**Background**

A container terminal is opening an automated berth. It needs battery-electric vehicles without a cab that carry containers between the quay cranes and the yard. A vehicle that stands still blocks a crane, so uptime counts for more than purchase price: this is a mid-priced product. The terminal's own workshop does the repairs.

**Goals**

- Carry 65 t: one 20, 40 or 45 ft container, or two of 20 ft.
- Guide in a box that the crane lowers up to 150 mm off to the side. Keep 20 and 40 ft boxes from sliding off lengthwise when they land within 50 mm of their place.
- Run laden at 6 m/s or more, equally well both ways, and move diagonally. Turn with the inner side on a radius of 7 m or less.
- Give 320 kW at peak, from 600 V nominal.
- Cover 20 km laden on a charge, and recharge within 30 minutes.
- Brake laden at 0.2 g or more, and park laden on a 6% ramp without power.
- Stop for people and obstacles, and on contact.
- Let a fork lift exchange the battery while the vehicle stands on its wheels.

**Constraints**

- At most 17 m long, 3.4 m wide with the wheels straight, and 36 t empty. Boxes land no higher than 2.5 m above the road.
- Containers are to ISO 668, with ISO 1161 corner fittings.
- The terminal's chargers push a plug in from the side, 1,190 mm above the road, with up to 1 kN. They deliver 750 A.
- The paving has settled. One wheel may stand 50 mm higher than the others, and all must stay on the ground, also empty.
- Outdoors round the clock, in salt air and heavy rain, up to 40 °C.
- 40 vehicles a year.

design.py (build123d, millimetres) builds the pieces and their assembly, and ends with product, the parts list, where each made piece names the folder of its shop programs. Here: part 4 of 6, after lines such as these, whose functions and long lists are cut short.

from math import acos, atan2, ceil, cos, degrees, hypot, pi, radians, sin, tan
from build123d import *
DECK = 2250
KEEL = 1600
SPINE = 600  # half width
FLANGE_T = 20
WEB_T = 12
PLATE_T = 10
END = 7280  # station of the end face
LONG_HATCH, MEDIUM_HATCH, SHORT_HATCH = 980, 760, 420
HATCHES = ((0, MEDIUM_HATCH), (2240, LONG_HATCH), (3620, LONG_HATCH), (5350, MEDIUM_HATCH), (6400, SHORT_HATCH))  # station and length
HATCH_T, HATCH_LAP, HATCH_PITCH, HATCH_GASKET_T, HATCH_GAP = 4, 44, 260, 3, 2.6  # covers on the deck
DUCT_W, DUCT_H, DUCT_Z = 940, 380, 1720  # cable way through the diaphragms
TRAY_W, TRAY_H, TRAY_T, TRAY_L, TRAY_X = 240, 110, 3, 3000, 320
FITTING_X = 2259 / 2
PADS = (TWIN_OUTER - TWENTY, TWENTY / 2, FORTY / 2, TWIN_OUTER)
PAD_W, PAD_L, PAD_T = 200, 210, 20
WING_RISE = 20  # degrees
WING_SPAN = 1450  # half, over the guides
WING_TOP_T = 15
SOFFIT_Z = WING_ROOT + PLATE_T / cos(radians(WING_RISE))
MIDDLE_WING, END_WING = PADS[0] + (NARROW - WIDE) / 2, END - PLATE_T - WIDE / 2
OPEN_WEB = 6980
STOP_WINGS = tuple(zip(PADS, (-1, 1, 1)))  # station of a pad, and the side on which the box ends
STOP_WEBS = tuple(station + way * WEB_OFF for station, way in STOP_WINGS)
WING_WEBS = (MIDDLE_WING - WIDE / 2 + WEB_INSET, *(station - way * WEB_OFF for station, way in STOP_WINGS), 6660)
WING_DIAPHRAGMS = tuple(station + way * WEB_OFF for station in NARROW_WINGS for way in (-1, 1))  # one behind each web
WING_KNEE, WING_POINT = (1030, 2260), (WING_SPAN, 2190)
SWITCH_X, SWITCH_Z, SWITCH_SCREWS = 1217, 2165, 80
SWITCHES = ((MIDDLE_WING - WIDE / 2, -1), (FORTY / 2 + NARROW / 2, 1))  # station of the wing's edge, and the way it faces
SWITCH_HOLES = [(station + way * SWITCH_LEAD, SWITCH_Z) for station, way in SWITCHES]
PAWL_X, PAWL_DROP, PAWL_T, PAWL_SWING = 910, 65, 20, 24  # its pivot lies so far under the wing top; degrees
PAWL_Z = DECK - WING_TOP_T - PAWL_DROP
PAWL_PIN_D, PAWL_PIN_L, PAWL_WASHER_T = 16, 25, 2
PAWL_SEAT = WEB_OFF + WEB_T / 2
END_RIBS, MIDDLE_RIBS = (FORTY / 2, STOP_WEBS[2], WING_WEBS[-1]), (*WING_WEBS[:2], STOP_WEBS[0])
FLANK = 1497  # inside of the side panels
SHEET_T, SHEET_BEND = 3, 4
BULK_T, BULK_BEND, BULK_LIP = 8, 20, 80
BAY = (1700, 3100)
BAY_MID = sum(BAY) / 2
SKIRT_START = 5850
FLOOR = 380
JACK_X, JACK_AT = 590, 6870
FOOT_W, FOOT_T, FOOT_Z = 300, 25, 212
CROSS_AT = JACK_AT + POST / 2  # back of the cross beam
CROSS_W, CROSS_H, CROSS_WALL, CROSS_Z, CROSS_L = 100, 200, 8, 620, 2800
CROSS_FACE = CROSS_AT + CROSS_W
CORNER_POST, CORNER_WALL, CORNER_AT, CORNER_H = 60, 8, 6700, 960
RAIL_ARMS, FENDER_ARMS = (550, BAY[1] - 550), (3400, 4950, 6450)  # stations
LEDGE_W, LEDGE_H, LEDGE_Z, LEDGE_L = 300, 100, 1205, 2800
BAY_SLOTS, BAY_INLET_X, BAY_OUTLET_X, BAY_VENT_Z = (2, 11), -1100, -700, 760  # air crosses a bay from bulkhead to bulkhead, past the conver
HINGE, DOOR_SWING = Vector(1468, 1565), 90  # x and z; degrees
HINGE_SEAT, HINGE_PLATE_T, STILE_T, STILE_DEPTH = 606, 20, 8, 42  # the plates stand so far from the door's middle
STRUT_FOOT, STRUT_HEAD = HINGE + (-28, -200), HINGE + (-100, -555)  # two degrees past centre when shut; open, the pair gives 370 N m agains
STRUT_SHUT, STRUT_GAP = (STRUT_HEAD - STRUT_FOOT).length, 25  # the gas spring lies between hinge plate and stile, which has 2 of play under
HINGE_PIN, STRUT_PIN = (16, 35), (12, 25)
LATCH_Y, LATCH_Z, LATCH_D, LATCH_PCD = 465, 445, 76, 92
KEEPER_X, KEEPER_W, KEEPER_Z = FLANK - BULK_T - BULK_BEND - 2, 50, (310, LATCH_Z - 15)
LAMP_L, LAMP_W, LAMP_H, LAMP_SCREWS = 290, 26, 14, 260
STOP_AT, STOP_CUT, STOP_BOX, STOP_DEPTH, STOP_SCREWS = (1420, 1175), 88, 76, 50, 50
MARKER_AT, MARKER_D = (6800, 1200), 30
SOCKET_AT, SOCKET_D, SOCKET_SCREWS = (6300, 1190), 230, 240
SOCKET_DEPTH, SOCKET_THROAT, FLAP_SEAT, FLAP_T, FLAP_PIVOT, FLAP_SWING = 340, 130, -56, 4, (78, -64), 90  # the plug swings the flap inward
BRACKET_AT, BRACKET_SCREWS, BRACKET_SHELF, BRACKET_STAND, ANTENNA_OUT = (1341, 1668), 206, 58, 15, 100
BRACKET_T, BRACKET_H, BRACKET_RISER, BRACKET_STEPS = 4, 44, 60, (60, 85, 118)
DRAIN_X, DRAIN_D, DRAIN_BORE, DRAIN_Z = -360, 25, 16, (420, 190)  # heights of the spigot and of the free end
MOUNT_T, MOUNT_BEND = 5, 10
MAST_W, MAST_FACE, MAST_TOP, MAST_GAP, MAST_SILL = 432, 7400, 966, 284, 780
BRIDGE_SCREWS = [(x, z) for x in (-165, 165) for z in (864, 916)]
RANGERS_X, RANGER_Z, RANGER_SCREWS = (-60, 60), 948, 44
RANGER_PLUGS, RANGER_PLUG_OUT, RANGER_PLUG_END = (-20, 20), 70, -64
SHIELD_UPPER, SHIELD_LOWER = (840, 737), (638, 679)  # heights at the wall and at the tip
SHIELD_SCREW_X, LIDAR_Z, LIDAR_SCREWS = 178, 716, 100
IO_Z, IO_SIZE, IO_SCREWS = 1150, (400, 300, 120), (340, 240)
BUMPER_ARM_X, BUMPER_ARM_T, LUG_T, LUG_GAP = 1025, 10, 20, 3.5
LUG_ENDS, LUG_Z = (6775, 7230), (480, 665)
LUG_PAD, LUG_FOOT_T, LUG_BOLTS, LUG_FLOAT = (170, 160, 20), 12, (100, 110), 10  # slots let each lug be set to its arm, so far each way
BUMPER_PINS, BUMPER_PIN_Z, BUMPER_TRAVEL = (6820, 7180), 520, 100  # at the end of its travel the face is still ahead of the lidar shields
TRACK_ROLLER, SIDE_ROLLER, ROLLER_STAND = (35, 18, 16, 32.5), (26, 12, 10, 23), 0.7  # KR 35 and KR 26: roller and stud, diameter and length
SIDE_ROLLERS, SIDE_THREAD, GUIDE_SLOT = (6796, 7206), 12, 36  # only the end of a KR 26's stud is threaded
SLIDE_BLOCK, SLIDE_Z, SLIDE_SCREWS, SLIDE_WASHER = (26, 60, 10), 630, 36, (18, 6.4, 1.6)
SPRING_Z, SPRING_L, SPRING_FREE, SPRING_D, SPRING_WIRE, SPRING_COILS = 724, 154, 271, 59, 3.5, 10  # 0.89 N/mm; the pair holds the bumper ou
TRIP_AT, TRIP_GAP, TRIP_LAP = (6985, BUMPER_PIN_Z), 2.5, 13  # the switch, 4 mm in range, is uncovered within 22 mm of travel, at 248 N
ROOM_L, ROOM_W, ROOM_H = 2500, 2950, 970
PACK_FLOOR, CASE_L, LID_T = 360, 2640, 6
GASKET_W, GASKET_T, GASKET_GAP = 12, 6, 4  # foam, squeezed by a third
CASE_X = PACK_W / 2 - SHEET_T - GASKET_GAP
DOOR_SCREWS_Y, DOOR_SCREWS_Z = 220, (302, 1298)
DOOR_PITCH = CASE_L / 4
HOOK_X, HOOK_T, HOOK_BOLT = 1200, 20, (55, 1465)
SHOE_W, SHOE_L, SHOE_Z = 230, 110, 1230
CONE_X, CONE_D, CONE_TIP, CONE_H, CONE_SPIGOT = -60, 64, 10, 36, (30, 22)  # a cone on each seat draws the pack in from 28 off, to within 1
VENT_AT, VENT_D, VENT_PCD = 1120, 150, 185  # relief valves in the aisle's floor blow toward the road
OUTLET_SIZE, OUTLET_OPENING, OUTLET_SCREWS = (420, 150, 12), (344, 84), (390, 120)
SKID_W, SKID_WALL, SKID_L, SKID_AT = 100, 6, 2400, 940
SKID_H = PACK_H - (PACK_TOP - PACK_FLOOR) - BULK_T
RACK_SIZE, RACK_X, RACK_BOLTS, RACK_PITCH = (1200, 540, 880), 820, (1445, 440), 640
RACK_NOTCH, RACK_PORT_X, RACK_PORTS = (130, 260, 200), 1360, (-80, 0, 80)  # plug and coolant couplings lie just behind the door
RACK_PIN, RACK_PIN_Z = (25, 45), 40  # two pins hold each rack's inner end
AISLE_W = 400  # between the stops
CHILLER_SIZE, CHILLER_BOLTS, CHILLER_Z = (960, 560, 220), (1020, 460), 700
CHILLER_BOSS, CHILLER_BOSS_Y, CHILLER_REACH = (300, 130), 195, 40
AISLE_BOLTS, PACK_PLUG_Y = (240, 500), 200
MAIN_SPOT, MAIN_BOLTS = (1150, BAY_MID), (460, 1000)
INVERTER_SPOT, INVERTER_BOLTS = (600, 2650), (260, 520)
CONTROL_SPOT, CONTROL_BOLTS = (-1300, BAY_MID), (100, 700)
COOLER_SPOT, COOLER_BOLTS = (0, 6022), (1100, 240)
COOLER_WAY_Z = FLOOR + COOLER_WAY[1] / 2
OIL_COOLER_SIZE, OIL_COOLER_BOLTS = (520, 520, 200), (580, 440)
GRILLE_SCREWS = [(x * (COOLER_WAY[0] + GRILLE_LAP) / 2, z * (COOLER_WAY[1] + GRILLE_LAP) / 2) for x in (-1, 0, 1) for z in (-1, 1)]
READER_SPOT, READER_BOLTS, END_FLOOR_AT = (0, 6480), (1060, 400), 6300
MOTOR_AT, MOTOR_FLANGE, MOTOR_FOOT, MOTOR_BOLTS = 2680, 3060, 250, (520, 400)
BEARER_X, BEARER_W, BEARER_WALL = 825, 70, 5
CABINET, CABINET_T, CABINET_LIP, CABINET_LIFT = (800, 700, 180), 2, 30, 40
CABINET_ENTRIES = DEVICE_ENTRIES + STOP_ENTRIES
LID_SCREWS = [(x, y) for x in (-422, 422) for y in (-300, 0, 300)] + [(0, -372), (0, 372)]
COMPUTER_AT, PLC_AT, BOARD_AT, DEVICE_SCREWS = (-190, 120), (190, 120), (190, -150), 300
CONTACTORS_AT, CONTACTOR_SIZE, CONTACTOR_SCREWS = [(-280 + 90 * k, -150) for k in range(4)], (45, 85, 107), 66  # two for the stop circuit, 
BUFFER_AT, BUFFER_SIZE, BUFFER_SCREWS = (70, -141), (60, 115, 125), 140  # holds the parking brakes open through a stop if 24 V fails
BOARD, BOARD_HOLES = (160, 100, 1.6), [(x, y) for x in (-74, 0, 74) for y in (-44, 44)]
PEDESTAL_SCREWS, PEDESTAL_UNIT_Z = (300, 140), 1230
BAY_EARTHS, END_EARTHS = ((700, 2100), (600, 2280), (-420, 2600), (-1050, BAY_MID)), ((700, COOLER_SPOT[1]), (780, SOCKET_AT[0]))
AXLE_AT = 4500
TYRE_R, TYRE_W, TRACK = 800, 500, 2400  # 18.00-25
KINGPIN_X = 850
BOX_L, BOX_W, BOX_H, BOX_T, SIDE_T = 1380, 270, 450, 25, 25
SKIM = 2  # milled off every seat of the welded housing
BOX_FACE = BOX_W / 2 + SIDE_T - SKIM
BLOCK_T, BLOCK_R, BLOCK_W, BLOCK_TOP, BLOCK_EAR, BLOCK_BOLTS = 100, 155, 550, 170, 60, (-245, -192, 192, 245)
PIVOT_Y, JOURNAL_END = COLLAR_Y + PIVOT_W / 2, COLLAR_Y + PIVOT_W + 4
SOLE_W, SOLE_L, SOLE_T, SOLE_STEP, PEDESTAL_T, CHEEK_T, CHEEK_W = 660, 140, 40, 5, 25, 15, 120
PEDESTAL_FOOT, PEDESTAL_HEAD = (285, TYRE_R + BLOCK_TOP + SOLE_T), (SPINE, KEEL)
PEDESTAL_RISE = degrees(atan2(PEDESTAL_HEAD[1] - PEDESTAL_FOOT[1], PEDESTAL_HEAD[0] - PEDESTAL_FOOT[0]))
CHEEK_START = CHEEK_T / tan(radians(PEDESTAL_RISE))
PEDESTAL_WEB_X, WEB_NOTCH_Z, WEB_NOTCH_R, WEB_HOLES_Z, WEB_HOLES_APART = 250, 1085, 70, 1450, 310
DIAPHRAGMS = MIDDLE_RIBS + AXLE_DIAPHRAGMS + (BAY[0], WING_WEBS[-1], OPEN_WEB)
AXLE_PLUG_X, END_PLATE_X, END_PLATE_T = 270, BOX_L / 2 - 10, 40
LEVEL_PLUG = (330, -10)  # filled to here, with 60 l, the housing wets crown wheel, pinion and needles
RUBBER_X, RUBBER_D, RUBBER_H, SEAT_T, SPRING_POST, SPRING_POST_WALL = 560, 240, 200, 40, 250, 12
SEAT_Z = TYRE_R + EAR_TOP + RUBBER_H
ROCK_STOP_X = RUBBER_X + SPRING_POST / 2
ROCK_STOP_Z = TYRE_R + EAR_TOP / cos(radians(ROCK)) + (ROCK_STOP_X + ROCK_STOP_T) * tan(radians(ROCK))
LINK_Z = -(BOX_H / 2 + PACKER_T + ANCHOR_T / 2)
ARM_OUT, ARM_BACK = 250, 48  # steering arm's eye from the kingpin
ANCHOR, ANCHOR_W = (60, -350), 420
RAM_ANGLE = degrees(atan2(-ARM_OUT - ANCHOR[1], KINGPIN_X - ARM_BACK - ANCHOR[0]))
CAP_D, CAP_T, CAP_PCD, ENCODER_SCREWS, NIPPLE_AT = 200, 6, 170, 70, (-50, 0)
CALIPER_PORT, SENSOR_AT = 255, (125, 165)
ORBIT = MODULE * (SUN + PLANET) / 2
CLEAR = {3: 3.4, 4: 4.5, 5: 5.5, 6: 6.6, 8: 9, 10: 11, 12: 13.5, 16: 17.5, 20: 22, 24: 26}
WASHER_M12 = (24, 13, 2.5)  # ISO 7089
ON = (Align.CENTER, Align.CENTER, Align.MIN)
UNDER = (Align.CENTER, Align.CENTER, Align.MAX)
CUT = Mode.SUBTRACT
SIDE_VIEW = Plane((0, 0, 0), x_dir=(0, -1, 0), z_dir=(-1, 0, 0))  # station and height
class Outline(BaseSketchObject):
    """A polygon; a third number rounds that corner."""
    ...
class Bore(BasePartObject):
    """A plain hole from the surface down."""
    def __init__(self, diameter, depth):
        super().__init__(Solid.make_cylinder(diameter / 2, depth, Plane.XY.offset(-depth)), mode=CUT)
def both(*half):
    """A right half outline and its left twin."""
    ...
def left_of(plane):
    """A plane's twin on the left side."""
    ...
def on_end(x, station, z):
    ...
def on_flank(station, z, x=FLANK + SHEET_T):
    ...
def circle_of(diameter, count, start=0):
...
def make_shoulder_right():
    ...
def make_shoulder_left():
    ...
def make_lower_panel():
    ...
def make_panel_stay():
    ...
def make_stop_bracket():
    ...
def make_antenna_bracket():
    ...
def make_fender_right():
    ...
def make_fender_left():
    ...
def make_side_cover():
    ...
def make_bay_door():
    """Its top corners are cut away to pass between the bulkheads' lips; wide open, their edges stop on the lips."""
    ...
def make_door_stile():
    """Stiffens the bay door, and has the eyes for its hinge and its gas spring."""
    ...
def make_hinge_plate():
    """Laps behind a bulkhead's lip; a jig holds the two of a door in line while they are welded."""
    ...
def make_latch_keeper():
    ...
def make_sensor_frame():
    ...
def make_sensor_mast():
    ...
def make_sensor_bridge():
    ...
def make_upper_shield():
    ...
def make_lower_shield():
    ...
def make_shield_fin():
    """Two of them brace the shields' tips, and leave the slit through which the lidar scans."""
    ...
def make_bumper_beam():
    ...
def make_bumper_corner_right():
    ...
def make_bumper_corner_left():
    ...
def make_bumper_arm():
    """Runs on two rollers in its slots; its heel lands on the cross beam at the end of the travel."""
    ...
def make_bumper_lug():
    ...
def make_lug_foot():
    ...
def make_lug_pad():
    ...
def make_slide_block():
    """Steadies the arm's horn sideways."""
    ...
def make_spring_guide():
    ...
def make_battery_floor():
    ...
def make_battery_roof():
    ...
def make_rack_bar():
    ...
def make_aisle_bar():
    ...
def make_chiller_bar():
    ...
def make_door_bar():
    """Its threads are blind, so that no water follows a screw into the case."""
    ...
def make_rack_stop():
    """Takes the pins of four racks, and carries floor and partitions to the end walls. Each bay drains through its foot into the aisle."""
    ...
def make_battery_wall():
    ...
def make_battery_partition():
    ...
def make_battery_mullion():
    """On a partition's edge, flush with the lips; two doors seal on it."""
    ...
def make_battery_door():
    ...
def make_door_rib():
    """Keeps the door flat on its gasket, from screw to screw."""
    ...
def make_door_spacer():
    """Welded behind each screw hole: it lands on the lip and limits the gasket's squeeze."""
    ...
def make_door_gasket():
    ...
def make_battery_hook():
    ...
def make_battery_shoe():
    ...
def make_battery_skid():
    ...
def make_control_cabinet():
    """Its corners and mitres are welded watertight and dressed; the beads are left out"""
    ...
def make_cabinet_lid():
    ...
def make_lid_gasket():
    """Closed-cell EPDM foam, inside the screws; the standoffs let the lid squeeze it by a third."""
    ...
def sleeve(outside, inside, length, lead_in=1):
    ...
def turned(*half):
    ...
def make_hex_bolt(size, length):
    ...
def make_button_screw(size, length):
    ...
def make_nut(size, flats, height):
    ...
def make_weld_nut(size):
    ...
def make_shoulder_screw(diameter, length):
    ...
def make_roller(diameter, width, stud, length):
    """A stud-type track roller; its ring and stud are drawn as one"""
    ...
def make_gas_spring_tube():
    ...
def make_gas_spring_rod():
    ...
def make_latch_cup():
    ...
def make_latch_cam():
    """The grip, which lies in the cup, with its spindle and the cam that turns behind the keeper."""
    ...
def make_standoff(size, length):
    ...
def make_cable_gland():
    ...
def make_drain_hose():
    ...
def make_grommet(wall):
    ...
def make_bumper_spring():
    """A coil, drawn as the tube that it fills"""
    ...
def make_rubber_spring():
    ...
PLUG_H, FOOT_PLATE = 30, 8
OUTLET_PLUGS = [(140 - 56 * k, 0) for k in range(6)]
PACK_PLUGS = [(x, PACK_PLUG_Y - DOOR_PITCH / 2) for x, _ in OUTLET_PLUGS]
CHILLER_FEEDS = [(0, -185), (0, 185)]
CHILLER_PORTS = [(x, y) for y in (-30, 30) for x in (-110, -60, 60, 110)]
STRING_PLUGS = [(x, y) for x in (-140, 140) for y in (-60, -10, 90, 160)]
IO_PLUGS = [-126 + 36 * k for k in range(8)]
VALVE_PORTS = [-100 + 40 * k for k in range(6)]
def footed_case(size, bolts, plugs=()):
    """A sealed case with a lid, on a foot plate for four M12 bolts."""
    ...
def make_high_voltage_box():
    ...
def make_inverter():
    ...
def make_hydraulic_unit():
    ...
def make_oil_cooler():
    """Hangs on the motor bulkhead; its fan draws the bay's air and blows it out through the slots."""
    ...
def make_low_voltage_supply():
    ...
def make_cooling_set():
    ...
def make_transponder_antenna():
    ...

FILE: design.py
def pedestal_unit(height):
    with BuildPart() as unit:
        add(footed_case((250, 180, height), PEDESTAL_SCREWS))
        with Locations(Pos(0, 86, 45) * Rot(-90, 0, 0), Pos(0, -86, 45) * Rot(90, 0, 0)), Locations(*[(x, 0) for x in VALVE_PORTS]):
            Cylinder(13, PLUG_H, align=ON)
    return unit.part


def make_valve_block():
    with BuildPart() as block:
        add(pedestal_unit(100))
        with Locations((0, 0, 125)), GridLocations(0, 80, 1, 2):  # steering and brake valves with their coils
            Box(100, 56, 50)
            Cylinder(22, 230, rotation=(0, 90, 0))
        add(turned((0, 100), (10, 100), (10, 155), (70, 155, 55), (70, 300, 65), (0, 300)))  # accumulator
        with Locations((0, 0, 100)), Locations(*pair(190)):  # the emergency valve's reducing valve and throttle
            Cylinder(14, 60, align=ON)
    return block.part


def make_steering_controller():
    return pedestal_unit(85)


def make_battery_rack():
    (length, width, height), (pin, reach) = RACK_SIZE, RACK_PIN
    front, shelf = RACK_X + length / 2, height - RACK_NOTCH[2]
    with BuildPart() as rack:
        with Locations((RACK_X, 0)):
            Box(length, width, height, align=ON)
        with BuildSketch(Plane.YZ.offset(front)):  # fronts of the modules
            with Locations((0, shelf / 2 + 10)), GridLocations(width / 2 - 10, shelf / 3 - 20, 2, 3):
                Rectangle(width / 2 - 30, shelf / 3 - 40)
        extrude(amount=-12, mode=CUT)
        with Locations((front, 0, shelf)):
            Box(*RACK_NOTCH, align=(Align.MAX, Align.CENTER, Align.MIN), mode=CUT)
        with Locations(*[(RACK_PORT_X, y, shelf) for y in RACK_PORTS]):
            Cylinder(18, PLUG_H, align=ON)
        with Locations((RACK_BOLTS[0] - 5, 0)):
            Box(50, width, FOOT_PLATE, align=ON)
        with Locations((0, 0, FOOT_PLATE)), Locations(*RACK_FIXINGS):
            Bore(CLEAR[12], FOOT_PLATE)
        with Locations(Pos(front - length, 0, RACK_PIN_Z) * Rot(0, -90, 0)), GridLocations(0, RACK_BOLTS[1], 1, 2):
            add(turned((0, 0), (pin / 2, 0), (pin / 2, reach - 20), (pin / 2 - 8, reach), (0, reach)))
    return rack.part


def make_battery_manager():
    return footed_case((340, 430, 450), AISLE_BOLTS, STRING_PLUGS + CHILLER_FEEDS + PACK_PLUGS)


def make_battery_outlet():
    length, width, thickness = OUTLET_SIZE
    with BuildPart() as outlet:
        with BuildSketch():
            RectangleRounded(length, width, 15)
            with GridLocations(*OUTLET_SCREWS, 2, 2):
                Circle(CLEAR[6] / 2, mode=CUT)
        extrude(amount=thickness)
        with Locations(*[(x, y, thickness / 2) for x, y in OUTLET_PLUGS]):
            Cylinder(18, thickness + 2 * PLUG_H)
    return outlet.part


def make_battery_vent():
    """A sprung plate under a cage; the plate is drawn shut, as one with its seat"""
    bore, cage, rim = VENT_D / 2, VENT_D / 2 + 7, VENT_PCD / 2 + 12
    with BuildPart() as vent:
        add(turned((bore, 0), (rim, 0), (rim, FOOT_PLATE), (cage, FOOT_PLATE), (cage, 45, 6), (0, 45), (0, 41), (bore, 41), (bore, 10), (0, 10), (0, FOOT_PLATE), (bore, FOOT_PLATE)))
        with Locations((0, 0, 12)), PolarLocations(bore, 6):
            Box(30, 60, 25, align=ON, mode=CUT)
        with Locations((0, 0, FOOT_PLATE)), PolarLocations(VENT_PCD / 2, 4, 45):
            Bore(CLEAR[6], FOOT_PLATE)
    return vent.part


def make_battery_chiller():
    """Hangs outside the cage and gives its heat to the open air; only its gasketed couplings reach through the wall."""
    width, height, depth = CHILLER_SIZE
    with BuildPart() as unit:
        add(footed_case(CHILLER_SIZE, CHILLER_BOLTS))
        with BuildSketch(Plane.XY.offset(depth)):  # fan guards
            with Locations(*pair(width / 2)):
                for radius in (210, 150, 90):
                    Circle(radius)
                    Circle(radius - 15, mode=CUT)
        extrude(amount=25)
        with Locations((0, -height / 2, depth / 2)), GridLocations(width / 12, 0, 11, 1):  # air inlets
            Box(width / 16, 30, depth - 80, mode=CUT)
        with Locations((0, CHILLER_BOSS_Y)), Locations((0, 0), *CHILLER_PORTS):
            Cylinder(16, CHILLER_REACH, align=UNDER)
    return unit.part


def cabinet_device(slices):
    with BuildPart() as device:
        with BuildSketch():
            RectangleRounded(DEVICE_SCREWS + 24, 100, 6)
            with Locations(*pair(DEVICE_SCREWS)):
                Circle(CLEAR[5] / 2, mode=CUT)
        extrude(amount=CABINET_T)
        Box(270, 160, 110, align=ON)
        with GridLocations(270 / slices, 0, slices, 1):
            Box(270 / slices - 8, 160, 125, align=ON)
    return device.part


def make_vehicle_computer():
    return cabinet_device(18)


def make_safety_controller():
    return cabinet_device(6)


def make_safety_contactor():
    width, height, depth = CONTACTOR_SIZE
    with BuildPart() as contactor:
        with BuildSketch():
            RectangleRounded(CONTACTOR_SCREWS + 16, 30, 4)
            with Locations(*pair(CONTACTOR_SCREWS)):
                Circle(CLEAR[5] / 2, mode=CUT)
        extrude(amount=CABINET_T)
        Box(width, height, depth - 25, align=ON)
        Box(width, height / 2, depth, align=ON)
    return contactor.part


def make_buffer_module():
    with BuildPart() as module:
        with BuildSketch():
            RectangleRounded(30, BUFFER_SCREWS + 16, 4)
            with GridLocations(0, BUFFER_SCREWS, 1, 2):
                Circle(CLEAR[5] / 2, mode=CUT)
        extrude(amount=CABINET_T)
        Box(*BUFFER_SIZE, align=ON)
    return module.part


def make_io_box():
    width, height, depth = IO_SIZE
    with BuildPart() as box:
        with BuildSketch():
            RectangleRounded(width, height, 12)
        extrude(amount=-depth)
        with GridLocations(*IO_SCREWS, 2, 2):
            Bore(8, 16)
        with Locations(*[(0, y, -depth / 2) for y in IO_PLUGS]):
            Cylinder(9, width + 2 * PLUG_H, rotation=(0, 90, 0))
        with Locations(*[(x, 0, -depth / 2) for x in (-60, 0, 60, 120)]):
            Cylinder(9, height + 2 * PLUG_H, rotation=(90, 0, 0))
    return box.part

def make_charging_socket():
    r, throat, floor, (pivot_y, pivot_z) = SOCKET_D / 2, SOCKET_THROAT / 2, 40 - SOCKET_DEPTH, FLAP_PIVOT
    with BuildPart() as socket:
        with BuildSketch():
            RectangleRounded(SOCKET_SCREWS + 30, SOCKET_SCREWS + 30, 15)
            Circle(r - 8, mode=CUT)
            with GridLocations(SOCKET_SCREWS, SOCKET_SCREWS, 2, 2):
                Circle(CLEAR[6] / 2, mode=CUT)
        extrude(amount=SHEET_T)
        add(turned(  # funnel, the flap's chamber, and the well for the contacts
            (r - 8, 0), (r, 0), (r, -SOCKET_DEPTH, 15), (0, -SOCKET_DEPTH), (0, floor), (throat, floor), (throat, floor + 75), (r - 8, floor + 75),
            (r - 8, FLAP_SEAT), (throat, FLAP_SEAT), (throat, FLAP_SEAT + 6),
        ))
        with Locations((0, 0, floor)), PolarLocations(40, 4, 45):  # each pin lies deep in an insulating shroud
            add(turned((0, 0), (17, 0), (17, 70), (14, 70), (14, 5), (10, 5), (10, 55), (6, 68), (0, 68)))
        with Locations((0, pivot_y - 6, FLAP_SEAT)), Locations(*pair(60)):
            Box(10, 14, 16, align=(Align.CENTER, Align.MIN, Align.MAX))
        with Locations((0, pivot_y, pivot_z)):
            Cylinder(3.1, 70, rotation=(0, 90, 0), mode=CUT)
        with Locations((0, pivot_y + pivot_z - FLAP_SEAT + FLAP_T, floor + 120)):  # stops the open flap
            Box(20, 36, 20, align=(Align.CENTER, Align.MIN, Align.CENTER))
        with Locations(Pos(0, -r, FLAP_SEAT - 20) * Rot(90, 0, 0)):
            Bore(10, 10)  # drain
    return socket.part


def make_socket_flap():
    """Its spring, latch and lip seal are left out"""
    pivot_y, pivot_z = FLAP_PIVOT
    with BuildPart() as flap:
        with BuildSketch(Plane.XY.offset(FLAP_SEAT)):
            Circle(SOCKET_THROAT / 2 + 5)
            Rectangle(49.6, pivot_y, align=(Align.CENTER, Align.MIN))
        extrude(amount=-FLAP_T)
        with Locations(Pos(0, pivot_y, pivot_z) * Rot(0, 90, 0)):
            Cylinder(7, 49.6)
            Cylinder(3, 70)
    return flap.part


def make_lamp_body():
    with BuildPart() as body:
        with BuildSketch():
            RectangleRounded(LAMP_L, LAMP_W, 5)
        extrude(amount=LAMP_H)
        with Locations((0, 0, 4)):
            Box(LAMP_L - 76, LAMP_W, LAMP_H, align=ON, mode=CUT)
        with Locations((0, 0, LAMP_H)), Locations(*pair(LAMP_SCREWS)):
            Bore(CLEAR[3], LAMP_H)
            Bore(8, LAMP_H - 6)
    return body.part


def make_lamp_lens():
    with BuildPart() as lens:
        with BuildSketch(Plane.YZ):
            Outline(*both((LAMP_W / 2 - 2, 4), (LAMP_W / 2 - 2, LAMP_H, 6)))
        extrude(amount=LAMP_L / 2 - 38, both=True)
    return lens.part


def make_marker_lamp():
    return turned((0, -25), (MARKER_D / 2, -25), (MARKER_D / 2, 0), (32, 0), (30, 10, 6), (0, 10))


def make_stop_box():
    with BuildPart() as box:
        with BuildSketch():
            RectangleRounded(STOP_BOX, STOP_BOX, 8)
        extrude(amount=STOP_DEPTH + SHEET_T)
        Cylinder(15, STOP_DEPTH + 14, align=ON)
        with Locations((0, 0, STOP_DEPTH + SHEET_T)), GridLocations(STOP_BOX - 14, STOP_BOX - 14, 2, 2):
            Bore(6, 2)
        with Locations(Rot(180, 0, 0)), Locations(*pair(STOP_SCREWS)):
            Bore(4, 12)
    return box.part


def make_stop_button():
    return turned((0, 0), (9, 0), (9, 8), (20, 8), (20, 24, 9), (0, 24))


def make_antenna():
    return turned((0, -20), (8, -20), (8, 0), (89, 0), (89, 8), (85, 10), (81, 66, 10), (0, 66))


def make_lidar():
    with BuildPart() as lidar:
        with BuildSketch(Plane.XZ.offset(42)):
            Outline(*both((75, 0), (75, 100, 70)))
        extrude(amount=-95)
        with Locations(Rot(180, 0, 0)), Locations(*pair(LIDAR_SCREWS)):
            Bore(6, 12)
    return lidar.part


def ranger(width, top):
    with BuildPart() as sensor:
        Box(64, 26, 24, align=ON)
        with BuildSketch(Plane.XY.offset(24)):
            Outline(*both((width / 2, -48, 6), (width / 2, top, 6)))
        extrude(amount=70)
        with Locations(*[Pos(x, RANGER_PLUG_END, RANGER_PLUG_OUT) * Rot(-90, 0, 0) for x in RANGER_PLUGS]):  # M12 plugs
            Cylinder(7, 20, align=ON)
        with Locations((0, -14, 50), (0, 34, 50)):  # heads of the aiming screws
            Cylinder(5, width + 8, rotation=(0, 90, 0))
        with Locations(Rot(180, 0, 0)), Locations(*pair(RANGER_SCREWS)):
            Bore(6, 12)
    return sensor.part


def make_range_camera():
    with BuildPart() as camera:
        add(ranger(84, 95))
        with BuildSketch(Plane.XY.offset(24)):  # rain hood
            Outline(*both((46, 90), (46, 106, 10)))
        extrude(amount=95)
        with Locations((0, 58, 94)):
            Box(62, 24, 3, align=UNDER, mode=CUT)
    return camera.part


def make_camera_window():
    with BuildPart() as window:
        with Locations((0, 58, 94)):
            Box(62, 24, 3, align=UNDER)
    return window.part


def make_radar():
    with BuildPart() as radar:
        add(ranger(82, 92))
        with BuildSketch(Plane.YZ):
            Outline((48, 94), (92, 94), (92, 66))
            Outline((-22, 94), (44, 94), (44, 91), (-22, 91))
        extrude(amount=42, both=True, mode=CUT)
    return radar.part


def make_deck_switch():
    with BuildPart() as switch:
        with BuildSketch():
            Outline(*both((8, -100), (20, -85), (20, 95, 4)))
            with GridLocations(0, SWITCH_SCREWS, 1, 2):
                Circle(CLEAR[6] / 2, mode=CUT)
        extrude(amount=40)
        with Locations((0, 0, 40)), GridLocations(0, SWITCH_SCREWS, 1, 2):
            Bore(14, 40 - SHEET_T)
    return switch.part


def make_bumper_switch():
    reach = LUG_T + LUG_GAP - TRIP_GAP
    with BuildPart() as switch:
        add(turned((0, -reach), (9, -reach), (9, 35), (6, 35), (6, 45), (0, 45)))
        add(make_nut(17, 24, 4))
    return switch.part


def make_encoder():
    with BuildPart() as encoder:
        with BuildSketch():
            SlotOverall(ENCODER_SCREWS + 18, 40, rotation=90)
            with GridLocations(0, ENCODER_SCREWS, 1, 2):
                Circle(CLEAR[6] / 2, mode=CUT)
        extrude(amount=MOUNT_T)
        add(turned((0, 0), (26, 0), (26, 40, 4), (8, 40), (8, 55), (0, 55)))
    return encoder.part


def make_encoder_magnet():
    with BuildPart() as magnet:
        with BuildSketch():
            RegularPolygon(9.5, 6, major_radius=False)
        extrude(amount=5)
        Cylinder(6, 16, align=UNDER)
    return magnet.part


# Places. Corners run: front right, front left, then the same two turned to the rear.


def corners(stations, *inside):
    return within(TURNS, [Pos(0, -station) * turn for turn in TURNS for station in stations], *inside)


def twins(*planes):
    return within(TURNS, [*planes, *map(left_of, planes)])


def abreast(x, station=0, z=0):
    return within(TURNS, [Pos(x, -station, z), Pos(-x, -station, z)])


def ends(station=0, z=0, x=0):
    return within(TURNS, Pos(x, -station, z))


def up(height):
    return Pos(0, 0, height)


OVER = Rot(180, 0, 0)
FORE, AFT = Rot(90, 0, 0), Rot(-90, 0, 0)
AXLES = ends(AXLE_AT, TYRE_R)
HUBS = within(AXLES, TURNS, Plane.YZ.offset(KINGPIN_X))
INBOARD = [hub * turn for hub, turn in zip(HUBS, TURNS * 2)]  # x toward the middle of the vehicle
CALIPERS = within(INBOARD, TURNS)
SENSORS = [hub * Pos(way * SENSOR_AT[0], SENSOR_AT[1]) for hub, way in zip(HUBS, (1, -1) * 2)]
KINGPINS = within(AXLES, TURNS, Pos(KINGPIN_X, 0), [Location(), OVER])
CHORDS = within(AXLES, [Location(), OVER])
AXLE_PLUGS = within(AXLES, [FORE * Pos(*LEVEL_PLUG, BOX_FACE + SKIM), OVER * Pos(AXLE_PLUG_X, 0, BOX_H / 2)])  # level and drain
PIVOTS = within(AXLES, [Pos(0, -PIVOT_Y), Pos(0, PIVOT_Y)])
BLOCKS = within(AXLES, TURNS, Pos(0, -PIVOT_Y))  # +y toward the axle
RAMS = within(AXLES, up(LINK_Z), [Location(), Rot(0, 180, 0)], Pos(*ANCHOR) * Rot(0, 0, RAM_ANGLE))
TIE_ENDS = within(AXLES, Pos(0, ARM_OUT, LINK_Z), TURNS, Pos(KINGPIN_X - ARM_BACK, 0) * TURNS[1])
LINK_PINS = within(AXLES, [Pos(way * x, y, LINK_Z) for way in (1, -1) for x, y in (ANCHOR, (KINGPIN_X - ARM_BACK, -ARM_OUT), (KINGPIN_X - ARM_BACK, ARM_OUT))])
PLANETS = within(HUBS, circle_of(2 * ORBIT, 3))
WHEELS = within(HUBS, up(TRACK / 2 - KINGPIN_X))
MOTORS = within(TURNS, on_end(0, MOTOR_AT, TYRE_R))
VALVES = within(PIVOTS[::2], up(PEDESTAL_UNIT_Z - TYRE_R) * FORE * up(PEDESTAL_T / 2))
STEERERS = within(PIVOTS[1::2], up(PEDESTAL_UNIT_Z - TYRE_R) * TURNS[1] * FORE * up(PEDESTAL_T / 2))
MAINS, INVERTERS, CONTROLS, COOLERS = (within(TURNS, on_floor(place)) for place in (MAIN_SPOT, INVERTER_SPOT, CONTROL_SPOT, COOLER_SPOT))
READERS = within(TURNS, on_floor(READER_SPOT) * OVER * up(BULK_T))
GRILLES = within(TURNS, on_end(0, SKIRT_START, COOLER_WAY_Z), OVER)
CHILLERS = within(TURNS, on_end(0, ROOM_L / 2 + BULK_T, CHILLER_Z))
OIL_COOLER = TURNS[1] * on_end(BAY_OUTLET_X, BAY[1] - BULK_T, BAY_VENT_Z).location * Rot(0, 180, 0)
EARTHS = [on_floor(place) for place in BAY_EARTHS + END_EARTHS]
CASE = CONTROLS[0] * Plane((CABINET[2] / 2, 0, CABINET[1] / 2 + CABINET_LIFT), x_dir=(0, -1, 0), z_dir=(-1, 0, 0)).location
LID = CASE * up(CABINET[2] + CABINET_T + GASKET_GAP)
LID_FIXINGS = within(LID, [Pos(*hole) for hole in LID_SCREWS])
CONTACTORS = within(CASE, [Pos(*at) for at in CONTACTORS_AT])
DEVICE_STUDS = within(CASE, [Pos(*COMPUTER_AT), Pos(*PLC_AT)], pair(DEVICE_SCREWS)) + within(CONTACTORS, pair(CONTACTOR_SCREWS)) + within(CASE, Pos(*BUFFER_AT), circle_of(BUFFER_SCREWS, 2, 90))
BOARD_POSTS = within(CASE, Pos(*BOARD_AT), [Pos(*hole) for hole in BOARD_HOLES])
GLANDS = within(CASE, [Pos(x, CABINET[1] / 2, z) * AFT for x, z in CABINET_ENTRIES])
MAIN_FEET, INVERTER_FEET, CONTROL_FEET, COOLER_FEET, READER_FEET = (
    within(on_floor(place), corners_of(*bolts))
    for place, bolts in ((MAIN_SPOT, MAIN_BOLTS), (INVERTER_SPOT, INVERTER_BOLTS), (CONTROL_SPOT, CONTROL_BOLTS), (COOLER_SPOT, COOLER_BOLTS), (READER_SPOT, READER_BOLTS))
)
PANEL_SCREWS = within(TURNS, [*PANEL_FIXINGS, STAY_SEAT, left_of(STAY_SEAT)])
LAMPS = twins(*LEG_LAMP_SEATS, LOW_LAMP_SEAT)
STOPS = within(twins(STOP_SEAT), up(-STOP_DEPTH - SHEET_T))
BRACKETS = twins(BRACKET_SEAT)
ANTENNAS = within(BRACKETS[::2], Pos(0, BRACKET_SHELF, ANTENNA_OUT) * AFT)
SOCKETS = within(TURNS, on_flank(*SOCKET_AT))
RANGERS = within(TURNS, [on_end(x, MAST_FACE + MOUNT_T, RANGER_Z) for x in RANGERS_X])
LIDARS = within(TURNS, on_end(0, MAST_FACE, LIDAR_Z))
IO_BOXES = within(TURNS, on_end(0, CROSS_FACE, IO_Z))
TABS = twins(*[Plane((SWITCH_X, -station, SWITCH_Z), x_dir=(way, 0, 0), z_dir=(0, -way, 0)) for station, way in SWITCHES])
LUG_FACE = BUMPER_ARM_X - BUMPER_ARM_T / 2 - LUG_GAP
LUG_X = LUG_FACE - LUG_T / 2
LUG_SEATS = within(twins(on_end(LUG_X, CROSS_AT - LUG_PAD[2], CROSS_Z + CROSS_H / 2)), OVER)
ROLLERS = twins(*[on_flank(station, BUMPER_PIN_Z, LUG_FACE) for station in BUMPER_PINS])
SLIDES = twins(on_end(LUG_X, LUG_ENDS[1], SLIDE_Z))
BAYS = corners([BAY_MID])
LATCHES = within(BAYS, LATCH_SEATS)
STILE_FACE = HINGE_SEAT - STRUT_GAP
HINGE_PINS, FOOT_PINS, HEAD_PINS = (
    within(BAYS, [Pos(at.X, way * seat, at.Y) * Rot(way * turn, 0, 0) for way in (-1, 1)]) for at, seat, turn in ((HINGE, HINGE_SEAT, 90), (STRUT_FOOT, HINGE_SEAT, 90), (STRUT_HEAD, STILE_FACE, -90))
)
STRUT_WAY = Plane.XZ.from_local_coords(STRUT_HEAD - STRUT_FOOT)
STRUTS = within(BAYS, [Plane((STRUT_FOOT.X, way * (HINGE_SEAT + STILE_FACE) / 2, STRUT_FOOT.Y), x_dir=STRUT_WAY, z_dir=(0, -1, 0)) for way in (-1, 1)])
STOP_PLATES = within(TURNS, [Plane((0, -station, 0), x_dir=(hand, 0, 0), z_dir=(0, 0, -hand * way)) for hand in (1, -1) for station, way in STOP_WINGS])
PAWLS = corners([station + way * (PAWL_SEAT + PAWL_PIN_L / 2) for station, way in STOP_WINGS], Pos(PAWL_X, 0, PAWL_Z))
PAWL_SCREWS = twins(*[Plane((PAWL_X, -station - way * PAWL_SEAT, PAWL_Z), x_dir=(1, 0, 0), z_dir=(0, -way, 0)) for station, way in STOP_WINGS])
COVERS = {
    size: [Pos(0, y, DECK + HATCH_GAP) for station, length in HATCHES if length == size for y in sorted({-station, station})]
    for size in (LONG_HATCH, MEDIUM_HATCH, SHORT_HATCH)
}

COPIES = {}


def placed(name, piece, *levels):
    """A piece at each of its places."""
    places = within(*levels)
    COPIES[name] = [f"{name}-{k + 1}" for k in range(len(places))]
    return [place * piece for place in places]


if __name__ == "__main__":
    assembly = Compound(children=[
        *placed("Middle keel plate", make_middle_keel_plate(), up(KEEL)),  # Middle keel plate
        *placed("Keel plate", make_keel_plate(), ends(z=KEEL)),  # Keel plate
        *placed("Middle deck plate", make_middle_deck_plate(), up(DECK - FLANGE_T)),  # Middle deck plate
        *placed("Deck plate", make_deck_plate(), ends(z=DECK - FLANGE_T)),  # Deck plate
        *placed("Long hatch cover", make_hatch_cover(LONG_HATCH), COVERS[LONG_HATCH]),  # Long hatch cover
        *placed("Medium hatch cover", make_hatch_cover(MEDIUM_HATCH), COVERS[MEDIUM_HATCH]),  # Medium hatch cover
        *placed("Short hatch cover", make_hatch_cover(SHORT_HATCH), COVERS[SHORT_HATCH]),  # Short hatch cover
        *placed("Long hatch gasket", make_hatch_gasket(LONG_HATCH), COVERS[LONG_HATCH]),  # Long hatch gasket
        *placed("Medium hatch gasket", make_hatch_gasket(MEDIUM_HATCH), COVERS[MEDIUM_HATCH]),  # Medium hatch gasket
        *placed("Short hatch gasket", make_hatch_gasket(SHORT_HATCH), COVERS[SHORT_HATCH]),  # Short hatch gasket
        *placed("Hatch screw", make_button_screw(8, 22), [at for size, covers in COVERS.items() for at in within(covers, hatch_screws(size))], up(HATCH_T)),  # Hatch screw
        *placed("Middle beam web", make_middle_beam_web(), ends(x=SPINE), SIDE_VIEW),  # Middle beam web
        *placed("Beam web", make_beam_web(), abreast(SPINE - WEB_T / 2), SIDE_VIEW.offset(-WEB_T / 2)),  # Beam web
        *placed("Diaphragm", make_diaphragm(), TURNS, [Pos(0, -station, KEEL + FLANGE_T) for station in DIAPHRAGMS]),  # Diaphragm
        *placed("Wing diaphragm", make_wing_diaphragm(), TURNS, [Pos(0, -station, KEEL + FLANGE_T) for station in WING_DIAPHRAGMS]),  # Wing diaphragm
        *placed("Cable tray", make_cable_tray(), abreast(TRAY_X, z=DUCT_Z), [Pos(), Pos(0, -TRAY_L)]),  # Cable tray
        *placed("Neck plate", make_neck_plate(), ends(END, DECK)),  # Neck plate
        *placed("Wing web", make_wing_web(), corners(WING_WEBS)),  # Wing web
        *placed("Stop web", make_stop_web(), corners(STOP_WEBS)),  # Stop web
        *placed("Open wing web", make_open_wing_web(), corners([OPEN_WEB])),  # Open wing web
        *placed("Wing face", make_wing_face(), corners([END - PLATE_T / 2])),  # Wing face
        *placed("Wide soffit", make_wide_soffit(), corners([END_WING]), Pos(SPINE, 0, SOFFIT_Z) * Rot(0, -WING_RISE, 0)),  # Wide soffit
        *placed("Narrow soffit", make_narrow_soffit(), corners(PADS[:3]), Pos(SPINE, 0, SOFFIT_Z) * Rot(0, -WING_RISE, 0)),  # Narrow soffit
        *placed("Wide wing top", make_wide_wing_top(), corners([END_WING]), Pos(SPINE, 0, DECK)),  # Wide wing top
        *placed("Middle wing top", make_middle_wing_top(), up(DECK - WING_TOP_T / 2), STOP_PLATES[::3]),  # Middle wing top
        *placed("Narrow wing top", make_narrow_wing_top(), up(DECK - WING_TOP_T / 2), [at for k, at in enumerate(STOP_PLATES) if k % 3]),  # Narrow wing top
        *placed("Landing pad", make_landing_pad(), corners(PADS[3:]), Pos(FITTING_X, 0, DECK)),  # Landing pad
        *placed("Stop pad", make_stop_pad(), up(DECK + PAD_T / 2), STOP_PLATES),  # Stop pad
        *placed("Stop pawl", make_stop_pawl(), PAWLS),  # Stop pawl
        *placed("Pawl screw", make_shoulder_screw(PAWL_PIN_D, PAWL_PIN_L), PAWL_SCREWS),  # Pawl screw
        *placed("Pawl washer", sleeve(30, PAWL_PIN_D + 0.3, PAWL_WASHER_T, 0.3), PAWL_SCREWS, [up(0), up(PAWL_PIN_L - PAWL_WASHER_T)]),  # Pawl washer
        *placed("Switch tab", make_switch_tab(), TABS),  # Switch tab
        *placed("Guide face", make_guide_face(), corners([END - PLATE_T / 2])),  # Guide face
        *placed("Guide rib", make_guide_rib(), corners(END_RIBS + MIDDLE_RIBS)),  # Guide rib
        *placed("Guide cheek", make_guide_cheek(), abreast(WING_KNEE[0] + PLATE_T / 2)),  # Guide cheek
        *placed("End guide wall", make_end_guide_wall(), abreast(WING_SPAN - PLATE_T / 2)),  # End guide wall
        *placed("Middle guide wall", make_middle_guide_wall(), abreast(WING_SPAN - PLATE_T / 2, MIDDLE_WING)),  # Middle guide wall
        *placed("Middle funnel", make_middle_funnel(), corners([MIDDLE_WING])),  # Middle funnel
        *placed("Side funnel right", make_side_funnel_right(), TURNS),  # Side funnel right
        *placed("Side funnel left", make_side_funnel_left(), TURNS),  # Side funnel left
        *placed("End funnel right", make_end_funnel_right(), TURNS),  # End funnel right
        *placed("End funnel left", make_end_funnel_left(), TURNS),  # End funnel left
        *placed("Bulkhead", make_bulkhead(), ends(BAY[0])),  # Bulkhead
        *placed("Cooler bulkhead", make_cooler_bulkhead(), ends(SKIRT_START)),  # Cooler bulkhead
        *placed("Cooler grille", make_cooler_grille(), GRILLES),  # Cooler grille
        *placed("Grille screw", make_button_screw(8, 16), GRILLES, [Pos(*hole, SHEET_T) for hole in GRILLE_SCREWS]),  # Grille screw
        *placed("Motor bulkhead", make_motor_bulkhead(), ends(BAY[1]), TURNS[1]),  # Motor bulkhead
        *placed("Bay floor", make_bay_floor(), ends(BAY_MID, FLOOR)),  # Bay floor
        *placed("Nut plate", make_nut_plate(), TURNS, within(MAIN_FEET + INVERTER_FEET + CONTROL_FEET + EARTHS + COOLER_FEET, up(-BULK_T)) + within(READER_FEET, OVER)),  # Nut plate
        *placed("End floor", make_end_floor(), ends(END_FLOOR_AT, FLOOR)),  # End floor
        *placed("Earth bolt", make_hex_bolt(12, 30), TURNS, EARTHS),  # Earth bolt
        *placed("Motor bed", make_motor_bed(), ends(BAY_MID, TYRE_R - MOTOR_FOOT)),  # Motor bed
        *placed("Floor bearer", make_floor_bearer(), ends(BAY_MID, FLOOR - BULK_T - BEARER_W / 2, BEARER_X)),  # Floor bearer
        *placed("Bed nut", make_weld_nut(16), ends(MOTOR_AT, TYRE_R - MOTOR_FOOT - WEB_T), corners_of(*MOTOR_BOLTS)),  # Bed nut
        *placed("Jack post", make_jack_post(), abreast(JACK_X, JACK_AT, FOOT_Z + FOOT_T)),  # Jack post
        *placed("Jack foot", make_jack_foot(), abreast(JACK_X, JACK_AT, FOOT_Z)),  # Jack foot
        *placed("Cross beam", make_cross_beam(), ends(CROSS_AT + CROSS_W / 2, CROSS_Z + CROSS_H / 2)),  # Cross beam
        *placed("Corner post", make_corner_post(), corners([CORNER_AT]), Pos(FLANK - CORNER_POST / 2, 0, FLOOR)),  # Corner post
        *placed("Socket plate", make_socket_plate(), TURNS),  # Socket plate
        *placed("Cover arm", make_cover_arm(), corners(RAIL_ARMS + FENDER_ARMS), ROOF),  # Cover arm
        *placed("Battery ledge", make_battery_ledge(), ends(BAY[0] - LEDGE_W / 2, LEDGE_Z - LEDGE_H / 2)),  # Battery ledge
        *placed("Battery seat", make_battery_seat(), corners([HOOK_BOLT[1]]), Pos(HOOK_X, 0, LEDGE_Z)),  # Battery seat
        *placed("Battery cone", make_battery_cone(), abreast(HOOK_X + CONE_X, HOOK_BOLT[1], SHOE_Z)),  # Battery cone
        *placed("Ledge hanger", make_ledge_hanger(), abreast(JACK_X, BAY[0], LEDGE_Z)),  # Ledge hanger
        *placed("Pedestal plate", make_pedestal_plate(), PIVOTS, up(-TYRE_R)),  # Pedestal plate
        *placed("Pedestal web", make_pedestal_web(), abreast(PEDESTAL_WEB_X, AXLE_AT)),  # Pedestal web
        *placed("Pedestal gusset", make_pedestal_gusset(), BLOCKS, Pos(0, -PEDESTAL_T / 2, BLOCK_TOP + SOLE_T), pair(2 * PEDESTAL_WEB_X)),  # Pedestal gusset
        *placed("Pedestal cheek", make_pedestal_cheek(), PIVOTS, TURNS, Pos(PEDESTAL_FOOT[0], 0, BLOCK_TOP + SOLE_T) * Rot(0, -PEDESTAL_RISE, 0) * Pos(CHEEK_START, 0)),  # Pedestal cheek
        *placed("Pedestal sole", make_pedestal_sole(), BLOCKS, up(BLOCK_TOP)),  # Pedestal sole
        *placed("Spring post", make_spring_post(), corners([AXLE_AT]), Pos(RUBBER_X, 0, SEAT_Z + SEAT_T)),  # Spring post
        *placed("Spring seat", make_spring_seat(), corners([AXLE_AT]), Pos(RUBBER_X, 0, SEAT_Z)),  # Spring seat
        *placed("Rock stop", make_rock_stop(), corners([AXLE_AT]), Pos(ROCK_STOP_X, 0, ROCK_STOP_Z)),  # Rock stop
        *placed("Rubber spring", make_rubber_spring(), corners([AXLE_AT]), Pos(RUBBER_X, 0, SEAT_Z - RUBBER_H)),  # Rubber spring
        *placed("Nose", make_nose(), TURNS),  # Nose

        *placed("Cheek right", make_cheek_right(), TURNS),  # Cheek right
        *placed("Cheek left", make_cheek_left(), TURNS),  # Cheek left
        *placed("Shoulder right", make_shoulder_right(), TURNS),  # Shoulder right
        *placed("Shoulder left", make_shoulder_left(), TURNS),  # Shoulder left
        *placed("Shoulder nut", make_weld_nut(6), BRACKETS, pair(BRACKET_SCREWS), up(-SHEET_T)),  # Shoulder nut
        *placed("Skirt screw", make_button_screw(8, 16), twins(*SKIRT_FIXINGS)),  # Skirt screw
        *placed("Lower panel", make_lower_panel(), TURNS),  # Lower panel
        *placed("Panel stay", make_panel_stay(), twins(STAY_SEAT), up(-SHEET_T)),  # Panel stay
        *placed("Panel nut", make_weld_nut(8), PANEL_SCREWS, up(-SHEET_T - MOUNT_T)),  # Panel nut
        *placed("Panel screw", make_button_screw(8, 16), PANEL_SCREWS),  # Panel screw
        *placed("Fender right", make_fender_right(), TURNS),  # Fender right
        *placed("Fender left", make_fender_left(), TURNS),  # Fender left
        *placed("Side cover", make_side_cover(), corners([BAY[1] / 2])),  # Side cover
        *placed("Cover screw", make_button_screw(8, 16), corners(RAIL_ARMS + FENDER_ARMS), ROOF_FIXINGS),  # Cover screw
        *placed("Bay door", make_bay_door(), BAYS),  # Bay door
        *placed("Door stile", make_door_stile(), BAYS, [Pos(0, way * (STILE_FACE - STILE_T / 2)) for way in (-1, 1)]),  # Door stile
        *placed("Hinge plate", make_hinge_plate(), BAYS, [Pos(0, way * (HINGE_SEAT + HINGE_PLATE_T / 2)) for way in (-1, 1)]),  # Hinge plate
        *placed("Hinge screw", make_shoulder_screw(*HINGE_PIN), HINGE_PINS),  # Hinge screw
        *placed("Gas spring tube", make_gas_spring_tube(), STRUTS),  # Gas spring tube
        *placed("Gas spring rod", make_gas_spring_rod(), STRUTS, Pos(STRUT_SHUT, 0) * TURNS[1]),  # Gas spring rod
        *placed("Strut screw", make_shoulder_screw(*STRUT_PIN), [at for two in zip(FOOT_PINS, HEAD_PINS) for at in two]),  # Strut screw
        *placed("Latch cup", make_latch_cup(), LATCHES),  # Latch cup
        *placed("Latch cam", make_latch_cam(), LATCHES),  # Latch cam
        *placed("Latch screw", make_button_screw(4, 8), LATCHES, circle_of(LATCH_PCD, 3, 90), up(2)),  # Latch screw
        *placed("Latch keeper", make_latch_keeper(), BAYS, [Pos(KEEPER_X, way * LATCH_Y) for way in (1, -1)]),  # Latch keeper
        *placed("Stop bracket", make_stop_bracket(), STOPS),  # Stop bracket
        *placed("Stop box", make_stop_box(), STOPS),  # Stop box
        *placed("Stop button", make_stop_button(), STOPS, up(STOP_DEPTH + 14)),  # Stop button
        *placed("Stop screw", make_button_screw(4, 12), STOPS, pair(STOP_SCREWS), OVER * up(SHEET_T)),  # Stop screw
        *placed("Lamp body", make_lamp_body(), LAMPS),  # Lamp body
        *placed("Lamp lens", make_lamp_lens(), LAMPS),  # Lamp lens
        *placed("Lamp screw", make_button_screw(3, 10), LAMPS, pair(LAMP_SCREWS), up(6)),  # Lamp screw
        *placed("Marker lamp", make_marker_lamp(), twins(on_flank(*MARKER_AT))),  # Marker lamp
        *placed("Marker nut", make_nut(MARKER_D, 36, 6), twins(on_flank(*MARKER_AT, FLANK)), OVER),  # Marker nut
        *placed("Antenna bracket", make_antenna_bracket(), BRACKETS),  # Antenna bracket
        *placed("Bracket screw", make_button_screw(6, 16), BRACKETS, pair(BRACKET_SCREWS), up(BRACKET_T)),  # Bracket screw
        *placed("Antenna", make_antenna(), ANTENNAS),  # Antenna
        *placed("Antenna nut", make_nut(16, 24, 14.8), ANTENNAS, OVER * up(BRACKET_T)),  # Antenna nut
        *placed("Shoulder grommet", make_grommet(SHEET_T), twins(ANTENNA_LEAD)),  # Shoulder grommet
        *placed("Charging socket", make_charging_socket(), SOCKETS),  # Charging socket
        *placed("Socket flap", make_socket_flap(), SOCKETS),  # Socket flap
        *placed("Socket screw", make_button_screw(6, 16), SOCKETS, corners_of(SOCKET_SCREWS, SOCKET_SCREWS), up(SHEET_T)),  # Socket screw
        *placed("Deck switch", make_deck_switch(), TABS, up(PLATE_T)),  # Deck switch
        *placed("Switch screw", make_button_screw(6, 12), TABS, circle_of(SWITCH_SCREWS, 2, 90), up(PLATE_T + SHEET_T)),  # Switch screw
        *placed("Web grommet", make_grommet(WEB_T), twins(*[on_flank(*hole, SPINE) for hole in SWITCH_HOLES])),  # Web grommet
        *placed("Sensor frame", make_sensor_frame(), TURNS),  # Sensor frame
        *placed("Sensor mast", make_sensor_mast(), ends(MAST_FACE)),  # Sensor mast
        *placed("Mast nut", make_weld_nut(8), TURNS, [on_end(x, MAST_FACE - MOUNT_T, z) for x, z in BRIDGE_SCREWS + both((SHIELD_SCREW_X, LIDAR_Z))]),  # Mast nut
        *placed("Sensor bridge", make_sensor_bridge(), ends(MAST_FACE)),  # Sensor bridge
        *placed("Bridge bolt", make_hex_bolt(8, 20), TURNS, [on_end(x, MAST_FACE + MOUNT_T, z) for x, z in BRIDGE_SCREWS]),  # Bridge bolt
        *placed("Range camera", make_range_camera(), RANGERS[::2]),  # Range camera
        *placed("Camera window", make_camera_window(), RANGERS[::2]),  # Camera window
        *placed("Radar", make_radar(), RANGERS[1::2]),  # Radar
        *placed("Ranger screw", make_button_screw(6, 16), RANGERS, pair(RANGER_SCREWS), OVER * up(MOUNT_T)),  # Ranger screw
        *placed("Lower shield", make_lower_shield(), ends(MAST_FACE)),  # Lower shield
        *placed("Upper shield", make_upper_shield(), TURNS, Plane((0, -MAST_FACE - SHEET_T, SHIELD_UPPER[0]), x_dir=(1, 0, 0), z_dir=(0, SHIELD_UPPER[1] - SHIELD_UPPER[0], VISOR_RUN))),  # Upper shield
        *placed("Shield fin", make_shield_fin(), ends(MAST_FACE + SHEET_T), [up(SHIELD_LOWER[1] + SHEET_T), up(SHIELD_UPPER[1] - SHEET_T)]),  # Shield fin
        *placed("Shield bolt", make_hex_bolt(8, 16), LIDARS, pair(2 * SHIELD_SCREW_X), up(SHEET_T)),  # Shield bolt
        *placed("Lidar", make_lidar(), LIDARS),  # Lidar
        *placed("Lidar screw", make_button_screw(6, 16), LIDARS, pair(LIDAR_SCREWS), OVER * up(MOUNT_T)),  # Lidar screw
        *placed("IO box", make_io_box(), IO_BOXES),  # IO box
        *placed("IO bolt", make_hex_bolt(8, 16), IO_BOXES, corners_of(*IO_SCREWS), up(MOUNT_T)),  # IO bolt
        *placed("Bumper beam", make_bumper_beam(), TURNS),  # Bumper beam
        *placed("Bumper corner right", make_bumper_corner_right(), TURNS),  # Bumper corner right
        *placed("Bumper corner left", make_bumper_corner_left(), TURNS),  # Bumper corner left
        *placed("Bumper arm", make_bumper_arm(), abreast(BUMPER_ARM_X)),  # Bumper arm
        *placed("Bumper lug", make_bumper_lug(), abreast(LUG_X)),  # Bumper lug
        *placed("Lug foot", make_lug_foot(), LUG_SEATS),  # Lug foot
        *placed("Lug pad", make_lug_pad(), LUG_SEATS),  # Lug pad
        *placed("Lug washer", sleeve(*WASHER_M12, 0.2), LUG_SEATS, corners_of(*LUG_BOLTS), up(LUG_FOOT_T)),  # Lug washer
        *placed("Lug bolt", make_hex_bolt(12, 30), LUG_SEATS, corners_of(*LUG_BOLTS), up(LUG_FOOT_T + WASHER_M12[2])),  # Lug bolt
        *placed("Track roller", make_roller(*TRACK_ROLLER), ROLLERS),  # Track roller
        *placed("Roller nut", make_nut(16, 24, 8), ROLLERS, OVER * up(LUG_T)),  # Roller nut
        *placed("Side roller", make_roller(*SIDE_ROLLER), abreast(LUG_X), [Pos(0, -station, LUG_Z[0]) * OVER for station in SIDE_ROLLERS]),  # Side roller
        *placed("Slide block", make_slide_block(), SLIDES),  # Slide block
        *placed("Slide washer", sleeve(*SLIDE_WASHER, 0.2), SLIDES, circle_of(SLIDE_SCREWS, 2, 90), up(SLIDE_BLOCK[2])),  # Slide washer
        *placed("Slide screw", make_button_screw(6, 20), SLIDES, circle_of(SLIDE_SCREWS, 2, 90), up(SLIDE_BLOCK[2] + SLIDE_WASHER[2])),  # Slide screw
        *placed("Bumper spring", make_bumper_spring(), twins(on_end(BUMPER_ARM_X, CROSS_FACE, SPRING_Z))),  # Bumper spring
        *placed("Spring guide", make_spring_guide(), twins(on_end(BUMPER_ARM_X, CROSS_FACE, SPRING_Z))),  # Spring guide
        *placed("Bumper switch", make_bumper_switch(), twins(on_flank(*TRIP_AT, LUG_FACE - LUG_T)), OVER),  # Bumper switch
        *placed("Battery floor", make_battery_floor(), Location()),  # Battery floor
        *placed("Rack bar", make_rack_bar(), ends(x=RACK_BOLTS[0], z=PACK_FLOOR - BULK_T)),  # Rack bar
        *placed("Aisle bar", make_aisle_bar(), AISLE, pair(AISLE_BOLTS[0]), up(-BULK_T)),  # Aisle bar
        *placed("Battery roof", make_battery_roof(), Location()),  # Battery roof
        *placed("Door bar", make_door_bar(), TURNS, [Pos(CASE_X - lip, 0, z) * Rot(0, 90, 0) for lip, z in zip((BULK_T, LID_T), DOOR_SCREWS_Z)]),  # Door bar
        *placed("Battery wall", make_battery_wall(), ends(ROOM_L / 2, PACK_FLOOR)),  # Battery wall
        *placed("Battery partition", make_battery_partition(), [Pos(0, k * DOOR_PITCH, PACK_FLOOR + ROOM_H / 2) for k in (-1, 0, 1)]),  # Battery partition
        *placed("Battery mullion", make_battery_mullion(), [Pos(0, k * DOOR_PITCH) for k in (-1, 0, 1)], TURNS),  # Battery mullion
        *placed("Battery hook", make_battery_hook(), abreast(HOOK_X)),  # Battery hook
        *placed("Battery shoe", make_battery_shoe(), corners([HOOK_BOLT[1]]), Pos(HOOK_X, 0, SHOE_Z)),  # Battery shoe
        *placed("Battery bolt", make_hex_bolt(20, 40), abreast(HOOK_X + HOOK_BOLT[0], HOOK_BOLT[1], SHOE_Z + HOOK_T)),  # Battery bolt
        *placed("Battery skid", make_battery_skid(), ends(SKID_AT, PACK_FLOOR - BULK_T - SKID_H / 2)),  # Battery skid
        *placed("Battery door", make_battery_door(), PACK_DOORS),  # Battery door
        *placed("Door rib", make_door_rib(), PACK_DOORS, [Pos(0, -DOOR_SCREWS_Y), Pos(0, DOOR_SCREWS_Y)]),  # Door rib
        *placed("Door spacer", make_door_spacer(), PACK_DOORS, PACK_DOOR_FIXINGS, up(-SHEET_T)),  # Door spacer
        *placed("Door gasket", make_door_gasket(), PACK_DOORS),  # Door gasket
        *placed("Battery door screw", make_button_screw(8, 22), PACK_DOORS, PACK_DOOR_FIXINGS),  # Battery door screw
        *placed("Battery rack", make_battery_rack(), RACKS),  # Battery rack
        *placed("Rack bolt", make_hex_bolt(12, 30), RACKS, RACK_FIXINGS, up(FOOT_PLATE)),  # Rack bolt
        *placed("Rack stop", make_rack_stop(), ends(x=AISLE_W / 2, z=PACK_FLOOR)),  # Rack stop
        *placed("Battery manager", make_battery_manager(), AISLE),  # Battery manager
        *placed("Battery outlet", make_battery_outlet(), OUTLET),  # Battery outlet
        *placed("Outlet screw", make_button_screw(6, 20), OUTLET, corners_of(*OUTLET_SCREWS), up(OUTLET_SIZE[2])),  # Outlet screw
        *placed("Battery vent", make_battery_vent(), VENTS),  # Battery vent
        *placed("Vent screw", make_button_screw(6, 16), VENTS, circle_of(VENT_PCD, 4, 45), up(FOOT_PLATE)),  # Vent screw
        *placed("Battery chiller", make_battery_chiller(), CHILLERS),  # Battery chiller
        *placed("Chiller bar", make_chiller_bar(), CHILLERS, pair(CHILLER_BOLTS[0]), up(-BULK_T)),  # Chiller bar
        *placed("Chiller bolt", make_hex_bolt(12, 30), CHILLERS, corners_of(*CHILLER_BOLTS), up(FOOT_PLATE)),  # Chiller bolt
        *placed("Aisle bolt", make_hex_bolt(12, 30), AISLE, corners_of(*AISLE_BOLTS), up(FOOT_PLATE)),  # Aisle bolt
        *placed("High voltage box", make_high_voltage_box(), MAINS[0]),  # High voltage box
        *placed("Hydraulic unit", make_hydraulic_unit(), MAINS[1]),  # Hydraulic unit
        *placed("Oil cooler", make_oil_cooler(), OIL_COOLER),  # Oil cooler
        *placed("Oil cooler nut", make_nut(12, 18, 10.8), OIL_COOLER, corners_of(*OIL_COOLER_BOLTS), up(-BULK_T) * OVER),  # Oil cooler nut
        *placed("Oil cooler bolt", make_hex_bolt(12, 30), OIL_COOLER, corners_of(*OIL_COOLER_BOLTS), up(FOOT_PLATE)),  # Oil cooler bolt
        *placed("Inverter", make_inverter(), INVERTERS),  # Inverter
        *placed("Low voltage supply", make_low_voltage_supply(), CONTROLS[1]),  # Low voltage supply
        *placed("Supply bolt", make_hex_bolt(12, 30), CONTROLS[1], corners_of(*CONTROL_BOLTS), up(FOOT_PLATE)),  # Supply bolt
        *placed("Cooling set", make_cooling_set(), COOLERS),  # Cooling set
        *placed("Drain hose", make_drain_hose(), ends(x=DRAIN_X)),  # Drain hose
        *placed("Floor bolt", make_hex_bolt(12, 30), TURNS, MAIN_FEET + INVERTER_FEET + COOLER_FEET, up(FOOT_PLATE)),  # Floor bolt
        *placed("Transponder antenna", make_transponder_antenna(), READERS),  # Transponder antenna
        *placed("Reader bolt", make_hex_bolt(12, 30), READERS, corners_of(*READER_BOLTS), up(FOOT_PLATE)),  # Reader bolt
        *placed("Valve block", make_valve_block(), VALVES),  # Valve block
        *placed("Valve bolt", make_hex_bolt(12, 30), VALVES, corners_of(*PEDESTAL_SCREWS), up(FOOT_PLATE)),  # Valve bolt
        *placed("Steering controller", make_steering_controller(), STEERERS),  # Steering controller
        *placed("Controller bolt", make_hex_bolt(12, 30), STEERERS, corners_of(*PEDESTAL_SCREWS), up(FOOT_PLATE)),  # Controller bolt
        *placed("Control cabinet", make_control_cabinet(), CASE),  # Control cabinet
        *placed("Cabinet foot", sleeve(30, CLEAR[12], CABINET_LIFT), CONTROL_FEET),  # Cabinet foot
        *placed("Cabinet bolt", make_hex_bolt(12, 65), CONTROL_FEET, up(CABINET_LIFT + CABINET_T)),  # Cabinet bolt
        *placed("Cabinet lid", make_cabinet_lid(), LID),  # Cabinet lid
        *placed("Lid gasket", make_lid_gasket(), LID),  # Lid gasket
        *placed("Lid standoff", make_standoff(5, CABINET_T + GASKET_GAP), LID_FIXINGS, up(-CABINET_T - GASKET_GAP)),  # Lid standoff
        *placed("Lid screw", make_button_screw(5, 8), LID_FIXINGS, up(CABINET_T)),  # Lid screw
        *placed("Cable gland", make_cable_gland(), GLANDS),  # Cable gland
        *placed("Gland nut", make_nut(20, 26, 6), GLANDS, OVER * up(CABINET_T)),  # Gland nut
